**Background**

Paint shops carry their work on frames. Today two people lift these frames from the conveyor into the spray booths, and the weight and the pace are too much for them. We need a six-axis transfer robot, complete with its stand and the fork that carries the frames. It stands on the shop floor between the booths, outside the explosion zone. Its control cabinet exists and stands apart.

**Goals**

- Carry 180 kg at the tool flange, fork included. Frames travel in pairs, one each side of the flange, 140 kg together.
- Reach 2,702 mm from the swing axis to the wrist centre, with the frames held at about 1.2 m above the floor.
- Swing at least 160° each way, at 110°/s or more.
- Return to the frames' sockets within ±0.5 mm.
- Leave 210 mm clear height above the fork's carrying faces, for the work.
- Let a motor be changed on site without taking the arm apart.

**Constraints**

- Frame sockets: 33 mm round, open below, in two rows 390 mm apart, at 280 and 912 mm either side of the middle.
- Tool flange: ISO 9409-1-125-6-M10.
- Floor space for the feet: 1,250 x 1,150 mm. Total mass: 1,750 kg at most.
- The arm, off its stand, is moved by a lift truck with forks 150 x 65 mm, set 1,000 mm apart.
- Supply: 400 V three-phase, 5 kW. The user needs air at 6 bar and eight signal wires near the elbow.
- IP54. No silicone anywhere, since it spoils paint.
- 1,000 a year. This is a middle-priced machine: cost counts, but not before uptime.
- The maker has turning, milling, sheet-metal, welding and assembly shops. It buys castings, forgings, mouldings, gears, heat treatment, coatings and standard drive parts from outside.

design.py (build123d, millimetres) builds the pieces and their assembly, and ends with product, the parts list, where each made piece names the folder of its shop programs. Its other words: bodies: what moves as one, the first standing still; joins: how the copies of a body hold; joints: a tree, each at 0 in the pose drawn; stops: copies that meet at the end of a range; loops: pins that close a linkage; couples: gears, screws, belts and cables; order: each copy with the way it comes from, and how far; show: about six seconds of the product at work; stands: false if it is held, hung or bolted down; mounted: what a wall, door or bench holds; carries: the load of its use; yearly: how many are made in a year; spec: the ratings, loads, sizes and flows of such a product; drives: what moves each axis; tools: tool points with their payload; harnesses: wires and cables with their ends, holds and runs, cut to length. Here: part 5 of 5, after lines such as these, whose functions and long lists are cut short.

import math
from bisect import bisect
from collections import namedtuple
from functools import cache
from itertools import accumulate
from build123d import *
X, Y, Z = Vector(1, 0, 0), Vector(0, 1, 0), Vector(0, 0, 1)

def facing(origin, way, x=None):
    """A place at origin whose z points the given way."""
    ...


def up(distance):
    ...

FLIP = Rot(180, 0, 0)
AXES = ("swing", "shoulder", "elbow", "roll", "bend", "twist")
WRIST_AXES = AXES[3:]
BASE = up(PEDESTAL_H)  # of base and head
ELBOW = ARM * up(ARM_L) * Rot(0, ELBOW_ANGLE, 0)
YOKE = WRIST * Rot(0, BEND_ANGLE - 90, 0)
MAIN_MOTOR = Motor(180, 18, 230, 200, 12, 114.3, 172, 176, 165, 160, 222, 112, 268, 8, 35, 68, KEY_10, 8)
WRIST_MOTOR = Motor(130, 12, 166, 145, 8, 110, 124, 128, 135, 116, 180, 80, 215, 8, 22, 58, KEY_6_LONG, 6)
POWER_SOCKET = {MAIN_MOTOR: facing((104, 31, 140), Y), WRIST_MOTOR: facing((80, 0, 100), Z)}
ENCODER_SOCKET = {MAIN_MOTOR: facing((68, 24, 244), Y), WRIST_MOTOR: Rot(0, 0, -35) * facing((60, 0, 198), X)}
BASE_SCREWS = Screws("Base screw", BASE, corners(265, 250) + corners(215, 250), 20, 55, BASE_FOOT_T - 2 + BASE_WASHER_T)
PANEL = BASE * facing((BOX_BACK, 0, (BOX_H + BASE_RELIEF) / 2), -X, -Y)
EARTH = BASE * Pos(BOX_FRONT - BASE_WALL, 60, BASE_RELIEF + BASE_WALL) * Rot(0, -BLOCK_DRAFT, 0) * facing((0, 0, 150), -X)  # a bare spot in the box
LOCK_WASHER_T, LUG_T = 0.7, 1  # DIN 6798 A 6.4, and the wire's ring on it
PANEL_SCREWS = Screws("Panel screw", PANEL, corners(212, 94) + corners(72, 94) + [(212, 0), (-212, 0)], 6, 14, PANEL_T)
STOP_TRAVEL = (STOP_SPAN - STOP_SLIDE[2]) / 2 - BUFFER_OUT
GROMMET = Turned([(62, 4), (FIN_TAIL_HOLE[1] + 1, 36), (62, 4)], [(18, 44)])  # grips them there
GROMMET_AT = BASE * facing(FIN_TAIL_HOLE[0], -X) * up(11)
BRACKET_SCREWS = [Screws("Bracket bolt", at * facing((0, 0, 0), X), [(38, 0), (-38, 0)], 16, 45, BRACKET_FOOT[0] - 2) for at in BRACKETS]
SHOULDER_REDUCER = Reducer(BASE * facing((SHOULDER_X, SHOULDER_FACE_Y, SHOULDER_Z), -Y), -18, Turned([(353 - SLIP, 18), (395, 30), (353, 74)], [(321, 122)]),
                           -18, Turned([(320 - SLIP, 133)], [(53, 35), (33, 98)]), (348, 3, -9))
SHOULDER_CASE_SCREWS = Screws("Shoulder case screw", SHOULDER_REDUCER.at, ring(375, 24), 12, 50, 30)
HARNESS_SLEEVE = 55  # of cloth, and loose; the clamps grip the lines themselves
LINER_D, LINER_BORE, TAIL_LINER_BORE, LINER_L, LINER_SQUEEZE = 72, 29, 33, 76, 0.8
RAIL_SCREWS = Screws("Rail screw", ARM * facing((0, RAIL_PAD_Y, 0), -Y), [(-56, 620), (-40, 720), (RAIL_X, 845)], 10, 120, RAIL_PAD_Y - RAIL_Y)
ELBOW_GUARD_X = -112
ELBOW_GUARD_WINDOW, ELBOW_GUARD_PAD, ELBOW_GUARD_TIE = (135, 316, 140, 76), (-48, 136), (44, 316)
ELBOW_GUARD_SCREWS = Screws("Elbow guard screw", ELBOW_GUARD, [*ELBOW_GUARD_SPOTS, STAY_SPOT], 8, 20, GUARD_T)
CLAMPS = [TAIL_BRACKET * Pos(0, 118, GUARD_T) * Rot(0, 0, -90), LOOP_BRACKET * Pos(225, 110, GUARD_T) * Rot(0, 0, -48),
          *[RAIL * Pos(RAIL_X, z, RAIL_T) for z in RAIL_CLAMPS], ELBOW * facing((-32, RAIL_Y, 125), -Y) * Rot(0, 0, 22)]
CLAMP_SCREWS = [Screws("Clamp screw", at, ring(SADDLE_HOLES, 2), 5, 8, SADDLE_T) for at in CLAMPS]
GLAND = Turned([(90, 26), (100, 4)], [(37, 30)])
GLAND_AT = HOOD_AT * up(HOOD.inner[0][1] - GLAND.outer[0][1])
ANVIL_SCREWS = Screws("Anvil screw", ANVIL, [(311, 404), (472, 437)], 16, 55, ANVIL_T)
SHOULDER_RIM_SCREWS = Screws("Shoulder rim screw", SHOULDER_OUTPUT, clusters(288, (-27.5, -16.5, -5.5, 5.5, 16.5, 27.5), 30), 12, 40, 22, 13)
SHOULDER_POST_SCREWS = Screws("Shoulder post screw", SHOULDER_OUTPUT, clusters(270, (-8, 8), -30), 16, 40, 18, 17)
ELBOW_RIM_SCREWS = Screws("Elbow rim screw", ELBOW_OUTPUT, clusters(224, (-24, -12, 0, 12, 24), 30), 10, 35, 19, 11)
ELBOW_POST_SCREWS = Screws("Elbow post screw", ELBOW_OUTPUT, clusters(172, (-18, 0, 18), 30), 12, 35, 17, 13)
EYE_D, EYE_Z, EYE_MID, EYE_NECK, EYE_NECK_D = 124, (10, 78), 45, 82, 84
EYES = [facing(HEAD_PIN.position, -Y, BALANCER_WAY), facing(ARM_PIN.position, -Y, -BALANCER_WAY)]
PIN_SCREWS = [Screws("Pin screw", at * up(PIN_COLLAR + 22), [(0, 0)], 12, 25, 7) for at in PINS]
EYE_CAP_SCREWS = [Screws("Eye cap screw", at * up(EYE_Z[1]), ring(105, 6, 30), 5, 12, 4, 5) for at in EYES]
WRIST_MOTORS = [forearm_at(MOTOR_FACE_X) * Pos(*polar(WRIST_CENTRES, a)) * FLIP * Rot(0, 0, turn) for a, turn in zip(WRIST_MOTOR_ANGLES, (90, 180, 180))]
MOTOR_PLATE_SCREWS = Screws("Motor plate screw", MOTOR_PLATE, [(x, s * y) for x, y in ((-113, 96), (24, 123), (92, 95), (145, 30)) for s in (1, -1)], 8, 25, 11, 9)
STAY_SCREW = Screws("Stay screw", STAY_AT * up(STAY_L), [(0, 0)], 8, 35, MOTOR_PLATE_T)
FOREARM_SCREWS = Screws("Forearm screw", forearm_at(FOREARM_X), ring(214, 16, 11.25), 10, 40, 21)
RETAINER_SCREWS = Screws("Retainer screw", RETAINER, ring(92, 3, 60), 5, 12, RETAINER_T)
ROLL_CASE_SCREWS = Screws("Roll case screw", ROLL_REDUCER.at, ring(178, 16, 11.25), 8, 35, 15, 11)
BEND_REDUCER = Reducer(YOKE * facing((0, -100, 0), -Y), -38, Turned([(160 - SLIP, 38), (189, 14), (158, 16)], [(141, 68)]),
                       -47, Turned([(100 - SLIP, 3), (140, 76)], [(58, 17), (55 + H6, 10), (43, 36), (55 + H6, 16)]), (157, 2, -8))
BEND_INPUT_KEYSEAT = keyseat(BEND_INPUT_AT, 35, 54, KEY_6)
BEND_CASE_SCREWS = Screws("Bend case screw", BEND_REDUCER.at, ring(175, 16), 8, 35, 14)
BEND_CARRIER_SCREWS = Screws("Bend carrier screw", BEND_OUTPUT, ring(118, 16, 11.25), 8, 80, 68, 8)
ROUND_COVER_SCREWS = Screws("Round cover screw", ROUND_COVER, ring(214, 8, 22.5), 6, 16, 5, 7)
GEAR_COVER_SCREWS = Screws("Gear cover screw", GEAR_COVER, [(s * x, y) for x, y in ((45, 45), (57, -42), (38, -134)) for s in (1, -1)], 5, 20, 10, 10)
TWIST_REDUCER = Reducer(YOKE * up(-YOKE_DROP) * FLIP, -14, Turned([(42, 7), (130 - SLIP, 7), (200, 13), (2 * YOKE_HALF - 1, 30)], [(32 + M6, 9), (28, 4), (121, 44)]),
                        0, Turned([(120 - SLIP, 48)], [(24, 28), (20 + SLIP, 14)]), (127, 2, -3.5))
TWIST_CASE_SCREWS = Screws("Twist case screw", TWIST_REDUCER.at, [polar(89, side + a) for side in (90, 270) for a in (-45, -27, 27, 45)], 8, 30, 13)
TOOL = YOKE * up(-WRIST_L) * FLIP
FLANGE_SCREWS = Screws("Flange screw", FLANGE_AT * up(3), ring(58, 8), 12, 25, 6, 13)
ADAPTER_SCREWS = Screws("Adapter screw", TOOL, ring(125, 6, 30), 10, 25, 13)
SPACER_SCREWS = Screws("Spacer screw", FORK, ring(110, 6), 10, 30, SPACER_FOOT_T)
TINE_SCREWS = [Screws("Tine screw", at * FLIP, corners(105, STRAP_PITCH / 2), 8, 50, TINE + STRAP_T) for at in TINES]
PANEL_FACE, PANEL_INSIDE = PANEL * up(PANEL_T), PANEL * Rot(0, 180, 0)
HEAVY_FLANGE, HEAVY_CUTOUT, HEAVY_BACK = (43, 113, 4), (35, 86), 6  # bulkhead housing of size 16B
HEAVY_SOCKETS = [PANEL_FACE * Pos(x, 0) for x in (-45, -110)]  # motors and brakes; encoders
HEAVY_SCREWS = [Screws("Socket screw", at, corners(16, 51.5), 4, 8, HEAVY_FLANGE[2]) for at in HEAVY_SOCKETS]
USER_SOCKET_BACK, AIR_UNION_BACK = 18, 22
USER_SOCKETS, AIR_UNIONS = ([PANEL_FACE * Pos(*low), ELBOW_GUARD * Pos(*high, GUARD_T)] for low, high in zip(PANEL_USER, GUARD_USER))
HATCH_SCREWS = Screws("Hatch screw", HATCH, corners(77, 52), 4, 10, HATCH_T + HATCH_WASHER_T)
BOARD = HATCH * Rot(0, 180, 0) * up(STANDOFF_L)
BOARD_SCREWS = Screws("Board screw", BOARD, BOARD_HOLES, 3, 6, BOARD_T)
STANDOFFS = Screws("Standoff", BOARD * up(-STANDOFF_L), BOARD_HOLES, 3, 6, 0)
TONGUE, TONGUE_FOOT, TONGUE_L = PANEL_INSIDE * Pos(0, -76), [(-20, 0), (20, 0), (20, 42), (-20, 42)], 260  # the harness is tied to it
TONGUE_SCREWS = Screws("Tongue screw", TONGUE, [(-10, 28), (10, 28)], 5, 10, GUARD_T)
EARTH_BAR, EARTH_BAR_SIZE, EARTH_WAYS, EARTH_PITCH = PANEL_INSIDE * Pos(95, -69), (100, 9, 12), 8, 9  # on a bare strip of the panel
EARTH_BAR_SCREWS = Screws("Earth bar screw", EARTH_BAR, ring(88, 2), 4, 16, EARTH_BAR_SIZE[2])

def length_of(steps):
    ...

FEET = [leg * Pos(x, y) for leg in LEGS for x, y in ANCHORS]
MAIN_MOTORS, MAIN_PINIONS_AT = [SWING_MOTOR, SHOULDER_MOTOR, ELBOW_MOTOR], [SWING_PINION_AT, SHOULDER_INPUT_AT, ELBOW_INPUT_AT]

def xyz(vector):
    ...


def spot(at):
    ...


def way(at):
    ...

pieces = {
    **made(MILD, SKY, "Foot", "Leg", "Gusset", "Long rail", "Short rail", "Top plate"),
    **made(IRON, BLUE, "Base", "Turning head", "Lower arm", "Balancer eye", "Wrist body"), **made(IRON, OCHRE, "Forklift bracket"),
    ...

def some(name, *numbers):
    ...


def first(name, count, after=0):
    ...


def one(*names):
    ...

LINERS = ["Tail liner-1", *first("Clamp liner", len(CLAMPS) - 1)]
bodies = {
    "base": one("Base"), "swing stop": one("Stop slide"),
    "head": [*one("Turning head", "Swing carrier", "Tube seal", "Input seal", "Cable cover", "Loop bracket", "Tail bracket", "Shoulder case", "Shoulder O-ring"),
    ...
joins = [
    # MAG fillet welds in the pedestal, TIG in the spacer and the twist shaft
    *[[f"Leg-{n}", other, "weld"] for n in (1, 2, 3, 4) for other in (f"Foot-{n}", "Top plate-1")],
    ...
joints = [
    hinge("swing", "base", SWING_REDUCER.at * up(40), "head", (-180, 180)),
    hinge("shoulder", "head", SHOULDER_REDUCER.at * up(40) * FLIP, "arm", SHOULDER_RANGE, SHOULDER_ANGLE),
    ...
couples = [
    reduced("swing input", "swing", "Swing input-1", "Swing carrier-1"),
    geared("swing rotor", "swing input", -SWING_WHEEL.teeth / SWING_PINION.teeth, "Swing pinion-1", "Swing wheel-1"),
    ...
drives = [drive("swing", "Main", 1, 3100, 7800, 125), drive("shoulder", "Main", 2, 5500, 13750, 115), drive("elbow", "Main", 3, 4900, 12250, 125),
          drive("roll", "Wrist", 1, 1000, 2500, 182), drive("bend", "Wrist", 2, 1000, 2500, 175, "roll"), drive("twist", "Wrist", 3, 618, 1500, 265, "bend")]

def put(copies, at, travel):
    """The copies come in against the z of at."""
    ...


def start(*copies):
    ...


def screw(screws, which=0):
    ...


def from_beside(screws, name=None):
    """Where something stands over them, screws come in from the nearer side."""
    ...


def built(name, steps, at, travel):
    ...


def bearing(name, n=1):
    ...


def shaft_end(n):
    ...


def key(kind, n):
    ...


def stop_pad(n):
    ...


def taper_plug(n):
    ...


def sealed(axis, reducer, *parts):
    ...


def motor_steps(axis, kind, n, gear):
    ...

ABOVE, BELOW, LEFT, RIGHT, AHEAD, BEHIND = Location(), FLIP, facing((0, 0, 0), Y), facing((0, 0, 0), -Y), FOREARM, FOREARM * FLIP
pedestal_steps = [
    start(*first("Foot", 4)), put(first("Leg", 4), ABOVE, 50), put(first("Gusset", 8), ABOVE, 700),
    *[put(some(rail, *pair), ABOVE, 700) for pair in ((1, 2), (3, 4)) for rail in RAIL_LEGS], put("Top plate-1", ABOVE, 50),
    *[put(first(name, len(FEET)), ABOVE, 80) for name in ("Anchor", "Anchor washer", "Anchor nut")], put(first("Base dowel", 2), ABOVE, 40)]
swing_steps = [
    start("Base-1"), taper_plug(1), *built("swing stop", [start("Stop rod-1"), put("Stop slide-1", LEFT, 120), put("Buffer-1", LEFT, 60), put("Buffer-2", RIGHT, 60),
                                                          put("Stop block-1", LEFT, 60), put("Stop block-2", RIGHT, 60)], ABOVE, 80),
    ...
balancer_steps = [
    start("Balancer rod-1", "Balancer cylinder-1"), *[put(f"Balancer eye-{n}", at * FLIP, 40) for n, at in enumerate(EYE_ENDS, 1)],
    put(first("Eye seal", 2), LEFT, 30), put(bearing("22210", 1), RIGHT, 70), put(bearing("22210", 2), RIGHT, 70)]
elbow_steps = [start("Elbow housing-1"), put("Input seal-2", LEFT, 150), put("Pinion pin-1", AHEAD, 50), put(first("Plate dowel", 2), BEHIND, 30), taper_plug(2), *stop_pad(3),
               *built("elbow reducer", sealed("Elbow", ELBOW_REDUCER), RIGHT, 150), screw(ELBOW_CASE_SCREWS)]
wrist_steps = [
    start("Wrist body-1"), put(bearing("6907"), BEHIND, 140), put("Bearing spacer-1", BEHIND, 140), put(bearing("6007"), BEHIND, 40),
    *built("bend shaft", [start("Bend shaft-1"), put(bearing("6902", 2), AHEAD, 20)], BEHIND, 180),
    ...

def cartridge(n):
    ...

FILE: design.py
forearm_steps = [
    start("Forearm-1"), put("Forearm seal-1", BEHIND, 40), *built("roll shaft", [start("Roll shaft-1"), key("Tube", 2)], AHEAD, 760),
    put(bearing("6911"), BEHIND, 60), put("Bearing retainer-1", BEHIND, 50), screw(RETAINER_SCREWS),
    key("Tube", 1), put("Roll wheel-1", BEHIND, 50), put("Large circlip-1", BEHIND, 20),
    *built("wrist", wrist_steps, AHEAD, 820), *from_beside(ROLL_CASE_SCREWS),
    put(bearing("6807"), BEHIND, 70), key("Tube", 3), put("Bend wheel-1", BEHIND, 60), put("Circlip-1", BEHIND, 40),
    put(bearing("6902", 1), BEHIND, 40), key("Small", 1), put("Twist wheel-1", BEHIND, 30), *shaft_end(1),
    *built("yoke", [start("Yoke-1"), put("Idler pin-1", LEFT, 70), taper_plug(3)], TOOL, 220),
    *built("bend reducer", [*sealed("Bend", BEND_REDUCER, "Bend input"), put(bearing("6907", 2), LEFT, 60), put(bearing("6907", 3), RIGHT, 30),
                            put("Circlip-4", RIGHT, 20), put("Large shim-2", LEFT, 50), {"put": ["Tube key-5"], "path": [xyz(BEND_INPUT_KEYSEAT.at.z_axis.direction * 5), [0, 60, 0]]},
                            put("Bend mitre-2", LEFT, 50), put("Circlip-3", LEFT, 20)], RIGHT, 120),
    screw(BEND_CASE_SCREWS), screw(BEND_CARRIER_SCREWS), put("Round cover-1", RIGHT, 30), screw(ROUND_COVER_SCREWS), *cartridge(1), *cartridge(2),
    *built("idler", [start("Idler-1"), put(bearing("6002", 5), LEFT, 30), put("Idler circlip-1", LEFT, 20)], LEFT, 40), *shaft_end(7),
    put("Gear cover-1", LEFT, 30), screw(GEAR_COVER_SCREWS),
    *built("twist reducer", [*sealed("Twist", TWIST_REDUCER, "Twist input"), taper_plug(4), put(bearing("6002", 6), YOKE, 40), put("Small shim-4", YOKE, 30),
                             key("Small", 7), put("Twist mitre-4", YOKE, 30), *shaft_end(8)], TOOL, 60),
    screw(TWIST_CASE_SCREWS), put("Tool flange-1", TOOL, 20), screw(FLANGE_SCREWS), put("Dowel-1", TOOL, 20)]
panel_steps = [
    start("Connector panel-1"), put(first("Controller socket", 2), PANEL, 30), screw(HEAVY_SCREWS[0]), screw(HEAVY_SCREWS[1], 1),
    put(one("User socket", "Air union"), PANEL, 40), put(some("Bulkhead nut", 1, 3), PANEL_INSIDE, 30),
    *built("hatch", [start("Board hatch-1"), screw(STANDOFFS), put("Encoder board-1", BOARD, 30), screw(BOARD_SCREWS)], PANEL, 50),
    put(first("Hatch lock washer", 4), PANEL, 20), screw(HATCH_SCREWS), put("Earth bar-1", EARTH_BAR, 20), screw(EARTH_BAR_SCREWS),
    put("Harness tongue-1", TONGUE, 30), screw(TONGUE_SCREWS)]
fork_steps = [start("Fork plate-1"), put(first("Tine", 2), BELOW, 20), put(first("Tine strap", 2), BELOW, 20), screw(TINE_SCREWS[0]), screw(TINE_SCREWS[1], 1),
              put(first("Cone", 8), ABOVE, 40)]

order = [
    *pedestal_steps, *built("swing axis", swing_steps, ABOVE, 100), *from_beside(BASE_SCREWS, "Base washer"), *from_beside(BASE_SCREWS),
    *motor_steps("swing", "Main", 1, bodies["swing rotor"][1:]),
    *built("shoulder reducer", sealed("Shoulder", SHOULDER_REDUCER), RIGHT, 330), screw(SHOULDER_CASE_SCREWS),
    *built("anvil", [start("Anvil-1"), *stop_pad(1), *stop_pad(2)], RIGHT, 150), screw(ANVIL_SCREWS),
    *built("arm", [start("Lower arm-1"), put("Balancer pin-2", RIGHT, 110), *stop_pad(4)], RIGHT, 300), screw(SHOULDER_RIM_SCREWS), screw(SHOULDER_POST_SCREWS),
    put("Grease plug-3", LEFT, 160), *motor_steps("shoulder", "Main", 2, bodies["shoulder rotor"][1:]),
    put(first("Grease plug", 2), ABOVE, 20), put(some("Grease plug", 4, 5), RIGHT, 20),
    *built("balancer", balancer_steps, RIGHT, 120), put(first("Pin washer", 2), RIGHT, 40), screw(PIN_SCREWS[0]), screw(PIN_SCREWS[1], 1),
    put(first("Eye cap", 2), RIGHT, 40), screw(EYE_CAP_SCREWS[0]), screw(EYE_CAP_SCREWS[1], 1),
    *built("elbow", elbow_steps, LEFT, 200), screw(ELBOW_RIM_SCREWS), screw(ELBOW_POST_SCREWS),
    put("Grease plug-6", LEFT, 80), *motor_steps("elbow", "Main", 3, bodies["elbow rotor"][1:]),
    *built("forearm", forearm_steps, AHEAD, 150), *from_beside(FOREARM_SCREWS), put(some("Grease plug", 10, 11), LEFT, 20), put("Grease plug-12", RIGHT, 20),
    put("Motor plate-1", BEHIND, 40), screw(MOTOR_PLATE_SCREWS), put(some("Grease plug", 7, 8), BEHIND, 20),
    *[step for n, axis in enumerate(WRIST_AXES, 1)
      for step in motor_steps(axis, "Wrist", n, [f"Pinion key-{n}", f"{axis.title()} pinion-1", f"Pinion washer-{n}", f"Pinion screw-{n}"])],
    put(first("Rail post", 3), RIGHT, 30), put("Harness rail-1", RIGHT, 30), screw(RAIL_SCREWS),
    put("Hood gland-1", ABOVE, 40), put(one("Cable cover", "Loop bracket", "Tail bracket"), ABOVE, 20), put(first("Deck screw", 7), ABOVE, 20),
    put("Guard stay-1", RIGHT, 60), screw(STAY_SCREW), put("Cable grommet-1", GROMMET_AT, 50),
    *built("guard", [start("Elbow guard-1"), put(["User socket-2", "Air union-2"], BEHIND, 40), put(some("Bulkhead nut", 2, 4), AHEAD, 30)], BEHIND,
           200), screw(ELBOW_GUARD_SCREWS),
    *[step for n, at in enumerate(CLAMPS) for step in (put(LINERS[n], at, 30), put(f"Saddle-{n + 1}", at, 80), screw(CLAMP_SCREWS[n], n))],
    *built("panel", panel_steps, PANEL, 300), screw(PANEL_SCREWS),
    *[step for n, screws in enumerate(BRACKET_SCREWS) for step in (put(f"Forklift bracket-{n + 1}", screws.at, 60), screw(screws, n))],
    *built("spacer", [start("Spacer foot-1"), put("Spacer tube-1", ABOVE, 20), put("Adapter-1", ABOVE, 20)], TOOL, 30), *from_beside(ADAPTER_SCREWS),
    *built("fork", fork_steps, TOOL, 60), *from_beside(SPACER_SCREWS),
]


# ---------------------------------------------------------------- wiring
# The controller, with its servo stages, brake drivers and two-channel stop circuit, stands in a cabinet of its own and plugs into the panel.
#   400 V, 13 A (33 A peak): servo stages 1 to 3 -> power socket -> 4 x 4 mm2 -> swing, shoulder and elbow motor
#   400 V, 6 A (15 A peak): servo stages 4 to 6 -> power socket -> 4 x 1 mm2 -> roll, bend and twist motor
#   24 V, 1 A each: brake drivers, cut by the stop circuit -> power socket -> a pair in each motor cable -> spring brakes
#   5 V, 0.75 A: encoder inputs -> encoder socket -> fuse on the encoder board -> three screened pairs -> each encoder
#   3.6 V: the board's cell, through a diode -> each encoder's turn counter
#   earth: cabinet -> the power socket's leading PE contact -> earth bar on the panel -> a screw in the base, and a core to each motor's frame
#   screens: each encoder's case -> drain wire -> the board's screen track -> its pillars and the earthed panel, and on to the cabinet
#   24 V, 2 A and air at 6 bar, for the user's tool: panel -> elbow guard
# The swing twists the 450 mm that lie on its axis by 400 degrees a metre. There the lines hang loose, and the motor and user cables have no jackets:
# their cores bear 800.

CONTROLLER_NETS = ["+5V_IN", "GND", *[f"{axis.upper()}_{line}" for axis in AXES for line in ("P", "N")], "SCREEN"]
PAIR_COLOURS = ["white", "brown", "green", "yellow", "grey", "pink", "blue", "red", "black", "violet", "grey-pink", "red-blue", "white-green", "brown-green"]
USER_NETS, USER_CORES_FROM = [f"USER{n}" for n in range(1, 9)], 6 * len(AXES)


def encoder_nets(axis):
    return ["+5V", "GND", "BAT", "GND", f"{axis.upper()}_P", f"{axis.upper()}_N", "SCREEN"]


def screened_cores(nets, amps):
    """Pin to pin; the last is the screen's drain wire."""
    pairs = [[net, str(n), str(n), colour, amps] for n, (net, colour) in enumerate(zip(nets[:-1], PAIR_COLOURS), 1)]
    return [*pairs, [nets[-1], str(len(nets)), str(len(nets)), "clear", 0]]


def motor_cores(n, axis):
    """Net, colour, mm2 and amps, by the poles of an M23 servo socket: 1, 2, earth, 4, 5, 6."""
    size, amps = (4, 13) if n < 3 else (1, 6)
    cores = [("U", "brown", size, amps), ("V", "black", size, amps), ("PE", "green-yellow", size, 0),
             ("BRAKE+", "red", 0.5, 1), ("BRAKE-", "blue", 0.5, 1), ("W", "grey", size, amps)]
    return [(net if net == "PE" else f"{axis.upper()}_{net}", *rest) for net, *rest in cores]


def motor_wires(n, axis):
    return [[net, f"bar.{n + 1}" if net == "PE" else f"power.{6 * n + pole}", f"jackets.{6 * n + pole}", f"{size} mm2 flex 600 V {colour}", amps]
            for pole, (net, colour, size, amps) in enumerate(motor_cores(n, axis), 1)]


def motor_cable(n, axis):
    cores = motor_cores(n, axis)
    return {"kind": f"6x{cores[0][2]} robot cable 600 V", "d": 12.5 if n < 3 else 8.4, "from": "jackets", "to": f"{axis} motor",
            "cores": [[net, str(6 * n + pole), str(pole), f"{colour} {size} mm2", amps] for pole, (net, colour, size, amps) in enumerate(cores, 1)]}


def plug(on, by, at, **more):
    return {"on": on, "by": by, "at": spot(at), "out": way(at), "row": xyz(at.y_axis.direction), **more}


def via(frame, *points):
    return [spot(frame * Pos(*point)) for point in points]


def hold(frame, point, along, **by):
    at = frame * facing(point, Vector(along).normalized(), Vector(along).cross(Vector(1, 2, 3)))
    return {**by, "at": spot(at), "along": way(at)}


MOTORS = [(axis, kind, n, at, motor) for axes, kind, places, motor in ((AXES[:3], "Main", MAIN_MOTORS, MAIN_MOTOR), (WRIST_AXES, "Wrist", WRIST_MOTORS, WRIST_MOTOR))
          for n, (axis, at) in enumerate(zip(axes, places), 1)]
# From clamp to clamp: the free length, and where it is led. The sleeve ends in a cuff beside each clamp.
CLAMP_SPANS = [(780, via(BASE, (-325, -135, 455), (-200, -208, 425), (-20, -262, 412), (110, -296, 412))), (545, []), (462, []), (500, [])]
CUFF, CUFFS = LINER_L / 2 + 4, [(side, n + k) for n in range(1, len(CLAMPS)) for k, side in enumerate(("after", "before"))]
harnesses = [
    {"name": "Arm harness", "after": "Clamp screw-10",
     "ends": {"power": plug("Controller socket-1", "heavy-duty 40", HEAVY_SOCKETS[0] * FLIP * up(HEAVY_BACK), amps=16, mm2=4),
              "earth": {"on": "Earth screw-1", "by": "ring M6", "at": spot(EARTH * up(LOCK_WASHER_T)), "out": xyz(EARTH.y_axis.direction), "row": way(EARTH)},
              "bar": plug("Earth bar-1", "screw", EARTH_BAR * up(EARTH_BAR_SIZE[2]) * Rot(0, 0, 90), pitch=EARTH_PITCH),
              "jackets": hold(GLAND_AT, (0, 0, -6), Z, by="strip", body="head"),
              **{f"{axis} port": {"board": "Encoder board-1", "ref": f"J{n}", "keyed": "numbered sleeves"} for n, axis in enumerate(AXES, 2)},
              **{f"{axis} motor": plug(f"{kind} motor-{n}", "M23 6", at * POWER_SOCKET[motor], keyed="numbered sleeves") for axis, kind, n, at, motor in MOTORS},
              **{f"{axis} encoder": plug(f"{kind} encoder-{n}", "M12 8", at * ENCODER_SOCKET[motor], keyed="numbered sleeves") for axis, kind, n, at, motor in MOTORS},
              **{f"user {n}": plug(f"User socket-{n}", "M12 8", at * FLIP * up(USER_SOCKET_BACK)) for n, at in enumerate(USER_SOCKETS, 1)},
              **{f"air {n}": plug(f"Air union-{n}", "fitting", at * FLIP * up(AIR_UNION_BACK)) for n, at in enumerate(AIR_UNIONS, 1)}},
     "holds": {"tongue": hold(TONGUE, (0, 20.2, TONGUE_L - 10), Z, tie="Harness tongue-1"),
               **{f"clamp {n}": hold(at, (0, 0, LINER_D / 2), Y, by=LINERS[n - 1]) for n, at in enumerate(CLAMPS, 1)},
               **{f"{side} clamp {n}": hold(CLAMPS[n - 1], (0, CUFF if side == "after" else -CUFF, LINER_D / 2), Y) for side, n in CUFFS},
               "fin": hold(GROMMET_AT, (0, 0, length_of(GROMMET.outer) / 2), -Z, by="Cable grommet-1"),
               "hood": hold(GLAND_AT, (0, 0, length_of(GLAND.outer) / 2), Z, by="Hood gland-1"),
               "tail": hold(BASE, (-240, 70, 556), (-1, 0.15, -0.55)), "shoulder": hold(BASE, (205, 244, 472), (1, 0.2, 0.3)),
               "wing": hold(ELBOW, (-70, -296, 235), (-0.2, 0.1, 1)),
               "guard": hold(ELBOW, (ELBOW_GUARD_X + 11, -ELBOW_GUARD_TIE[0], ELBOW_GUARD_TIE[1]), Y, tie="Elbow guard-1")},
     "runs": [*[{"via": [end, length, "tongue"], "cover": "ties"} for end, length in (("power", 245), ("bar", 270), ("user 1", 320))],
              ["earth", 225, "tongue"], ["air 1", 335, "tongue"],
              *[[f"{axis} port", length, "tongue"] for axis, length in zip(AXES, (345, 330, 320) * 2)],
              ["tongue", 725, *via(BASE, (-100, 0, 58), (-28, 0, 84), (0, 0, 150), (0, 0, 400)), "jackets", 21, "hood"],
              {"via": ["hood", 365, *via(BASE, (-12, 8, 618), (-72, 40, 655), (-150, 60, 622)), "tail", 200, *via(BASE, (-325, 92, 512)), "clamp 1"],
               "cover": "white sleeve"},
              *[[f"clamp {n}", CUFF, f"{side} clamp {n}"] for side, n in CUFFS],
              *[{"via": [f"after clamp {n}", length - 2 * CUFF, *points, f"before clamp {n + 1}"], "cover": f"white sleeve {HARNESS_SLEEVE}"}
                for n, (length, points) in enumerate(CLAMP_SPANS, 1)],
              {"via": ["clamp 5", 121, "wing", 305, *via(ELBOW, (-85, -235, 310)), "guard"], "cover": "sleeve"},
              ["after clamp 1", 310, *via(BASE, (-365, -160, 535), (-315, -215, 535)), "swing motor"],
              ["after clamp 1", 295, *via(BASE, (-330, -130, 580), (-270, -170, 625)), "swing encoder"],
              {"via": ["tail", 262, *via(BASE, (-325, 130, 520)), "fin", 440, *via(BASE, (90, 175, 465), (160, 218, 462)), "shoulder"],
               "cover": "white sleeve"},
              ["shoulder", 103, "shoulder motor"], ["shoulder", 180, "shoulder encoder"],
              ["wing", 315, *via(ELBOW, (-82, -262, 325), (-92, -185, 362)), "bend motor"], ["wing", 300, *via(ELBOW, (-80, -252, 305), (-90, -185, 270)), "twist motor"],
              ["wing", 240, *via(ELBOW, (-62, -255, 335)), "bend encoder"], ["wing", 240, *via(ELBOW, (-66, -255, 295), (-45, -205, 258)), "twist encoder"],
              ["wing", 325, *via(ELBOW, (-45, -255, 320), (15, -200, 270)), "user 2"], ["wing", 285, *via(ELBOW, (-45, -262, 300), (0, -232, 255)), "air 2"],
              ["guard", 240, *via(ELBOW, (-94, 40, 275)), "roll motor"], ["guard", 330, *via(ELBOW, (-80, 30, 270), (-55, 40, 185), (-38, 70, 170)), "roll encoder"],
              ["guard", 415, *via(ELBOW, (-75, 120, 300), (-10, 195, 240), (5, 200, 175)), "elbow motor"],
              ["guard", 495, *via(ELBOW, (-75, 130, 310), (0, 240, 210), (10, 280, 135)), "elbow encoder"]],
     "wires": [["PE", "power.PE", f"bar.{EARTH_WAYS - 1}", "4 mm2 green-yellow"], ["PE", f"bar.{EARTH_WAYS}", "earth.1", "4 mm2 green-yellow"],
               *[wire for n, axis in enumerate(AXES) for wire in motor_wires(n, axis)],
               *[[net, f"user 1.{n}", f"jackets.{USER_CORES_FROM + n}", f"0.34 mm2 flex {colour}", 1] for n, (net, colour) in enumerate(zip(USER_NETS, PAIR_COLOURS), 1)]],
     "cables": [*[motor_cable(n, axis) for n, axis in enumerate(AXES)],
                *[{"kind": "3x2x0.25 screened robot cable", "d": 5, "from": f"{axis} port", "to": f"{axis} encoder",
                   "cores": screened_cores(encoder_nets(axis), 0.12)} for axis in AXES],
                {"kind": "8x0.34 robot cable", "d": 6.8, "from": "jackets", "to": "user 2",
                 "cores": [[net, str(USER_CORES_FROM + n), str(n), colour, 1] for n, (net, colour) in enumerate(zip(USER_NETS, PAIR_COLOURS), 1)]},
                {"kind": "PU hose 8x6", "d": 8, "from": "air 1", "to": "air 2"}]},
    {"name": "Encoder lead", "after": "Tongue screw-2",
     "ends": {"socket": plug("Controller socket-2", "heavy-duty 24", HEAVY_SOCKETS[1] * FLIP * up(HEAVY_BACK), amps=10),
              "board": {"board": "Encoder board-1", "ref": "J1"}},
     "runs": [["socket", 275, *via(BASE, (-385, 80, 165), (-385, 10, 185), (-410, -45, 170)), "board"]],
     "cables": [{"kind": "7x2x0.25 screened cable", "d": 8, "from": "socket", "to": "board", "cores": screened_cores(CONTROLLER_NETS, 0.75)}]},
]

product = {
    "name": "Six-axis transfer robot for a paint shop, 180 kg, on its pedestal with its fork",
    "yearly": 1000,
    "pieces": pieces, "bodies": bodies, "joins": joins, "joints": joints, "couples": couples, "drives": drives,
    "loops": [{"between": ["balancer stroke", "arm"], "at": spot(EYES[1] * up(EYE_MID)), "axis": way(EYES[1])}],
    "stops": [{"joint": "swing stop", "at": side * STOP_TRAVEL, "between": ["Stop slide-1", f"Buffer-{n}"]} for n, side in ((1, 1), (2, -1))],
    "tools": [{"on": "Tool flange-1", "at": spot(TOOL), "payload_kg": 180}],
    "carries": [{"on": first("Tine", 2), "newtons": 1600}],  # the payload less spacer and fork, rounded up
    "stands": False, "mounted": first("Foot", 4) + [copy for name in ("Anchor", "Anchor washer", "Anchor nut") for copy in first(name, len(FEET))],
    "harnesses": harnesses, "order": order,
    "show": [{"move": {"shoulder": 30, "elbow": -12, "bend": -18}, "seconds": 1.1},
             {"move": {"shoulder": 22, "elbow": -32, "bend": 10}, "seconds": 0.8},
             {"move": {"swing": -110, "shoulder": -10, "elbow": -10, "bend": 20, "twist": -90}, "seconds": 1.5},
             {"move": {"shoulder": 38, "elbow": -20, "bend": -18}, "seconds": 1},
             {"move": {"swing": 75, "shoulder": -8, "elbow": -38, "roll": 45, "bend": -25, "twist": 90}, "seconds": 2.2},
             {"move": {"swing": 0, "shoulder": 0, "elbow": 0, "roll": 0, "bend": 0, "twist": 0}, "seconds": 1.3}],
    "spec": {"grams": 1560000, "volts": 400, "watts": 5000, "ip": 54, "mates": [["Tool flange-1", "PCD 125"]],
             "flows": [{"of": "air", "bar": 6, "in": spot(AIR_UNIONS[0] * up(12)), "out": spot(AIR_UNIONS[1] * up(12)), "bore": 5}]},
}
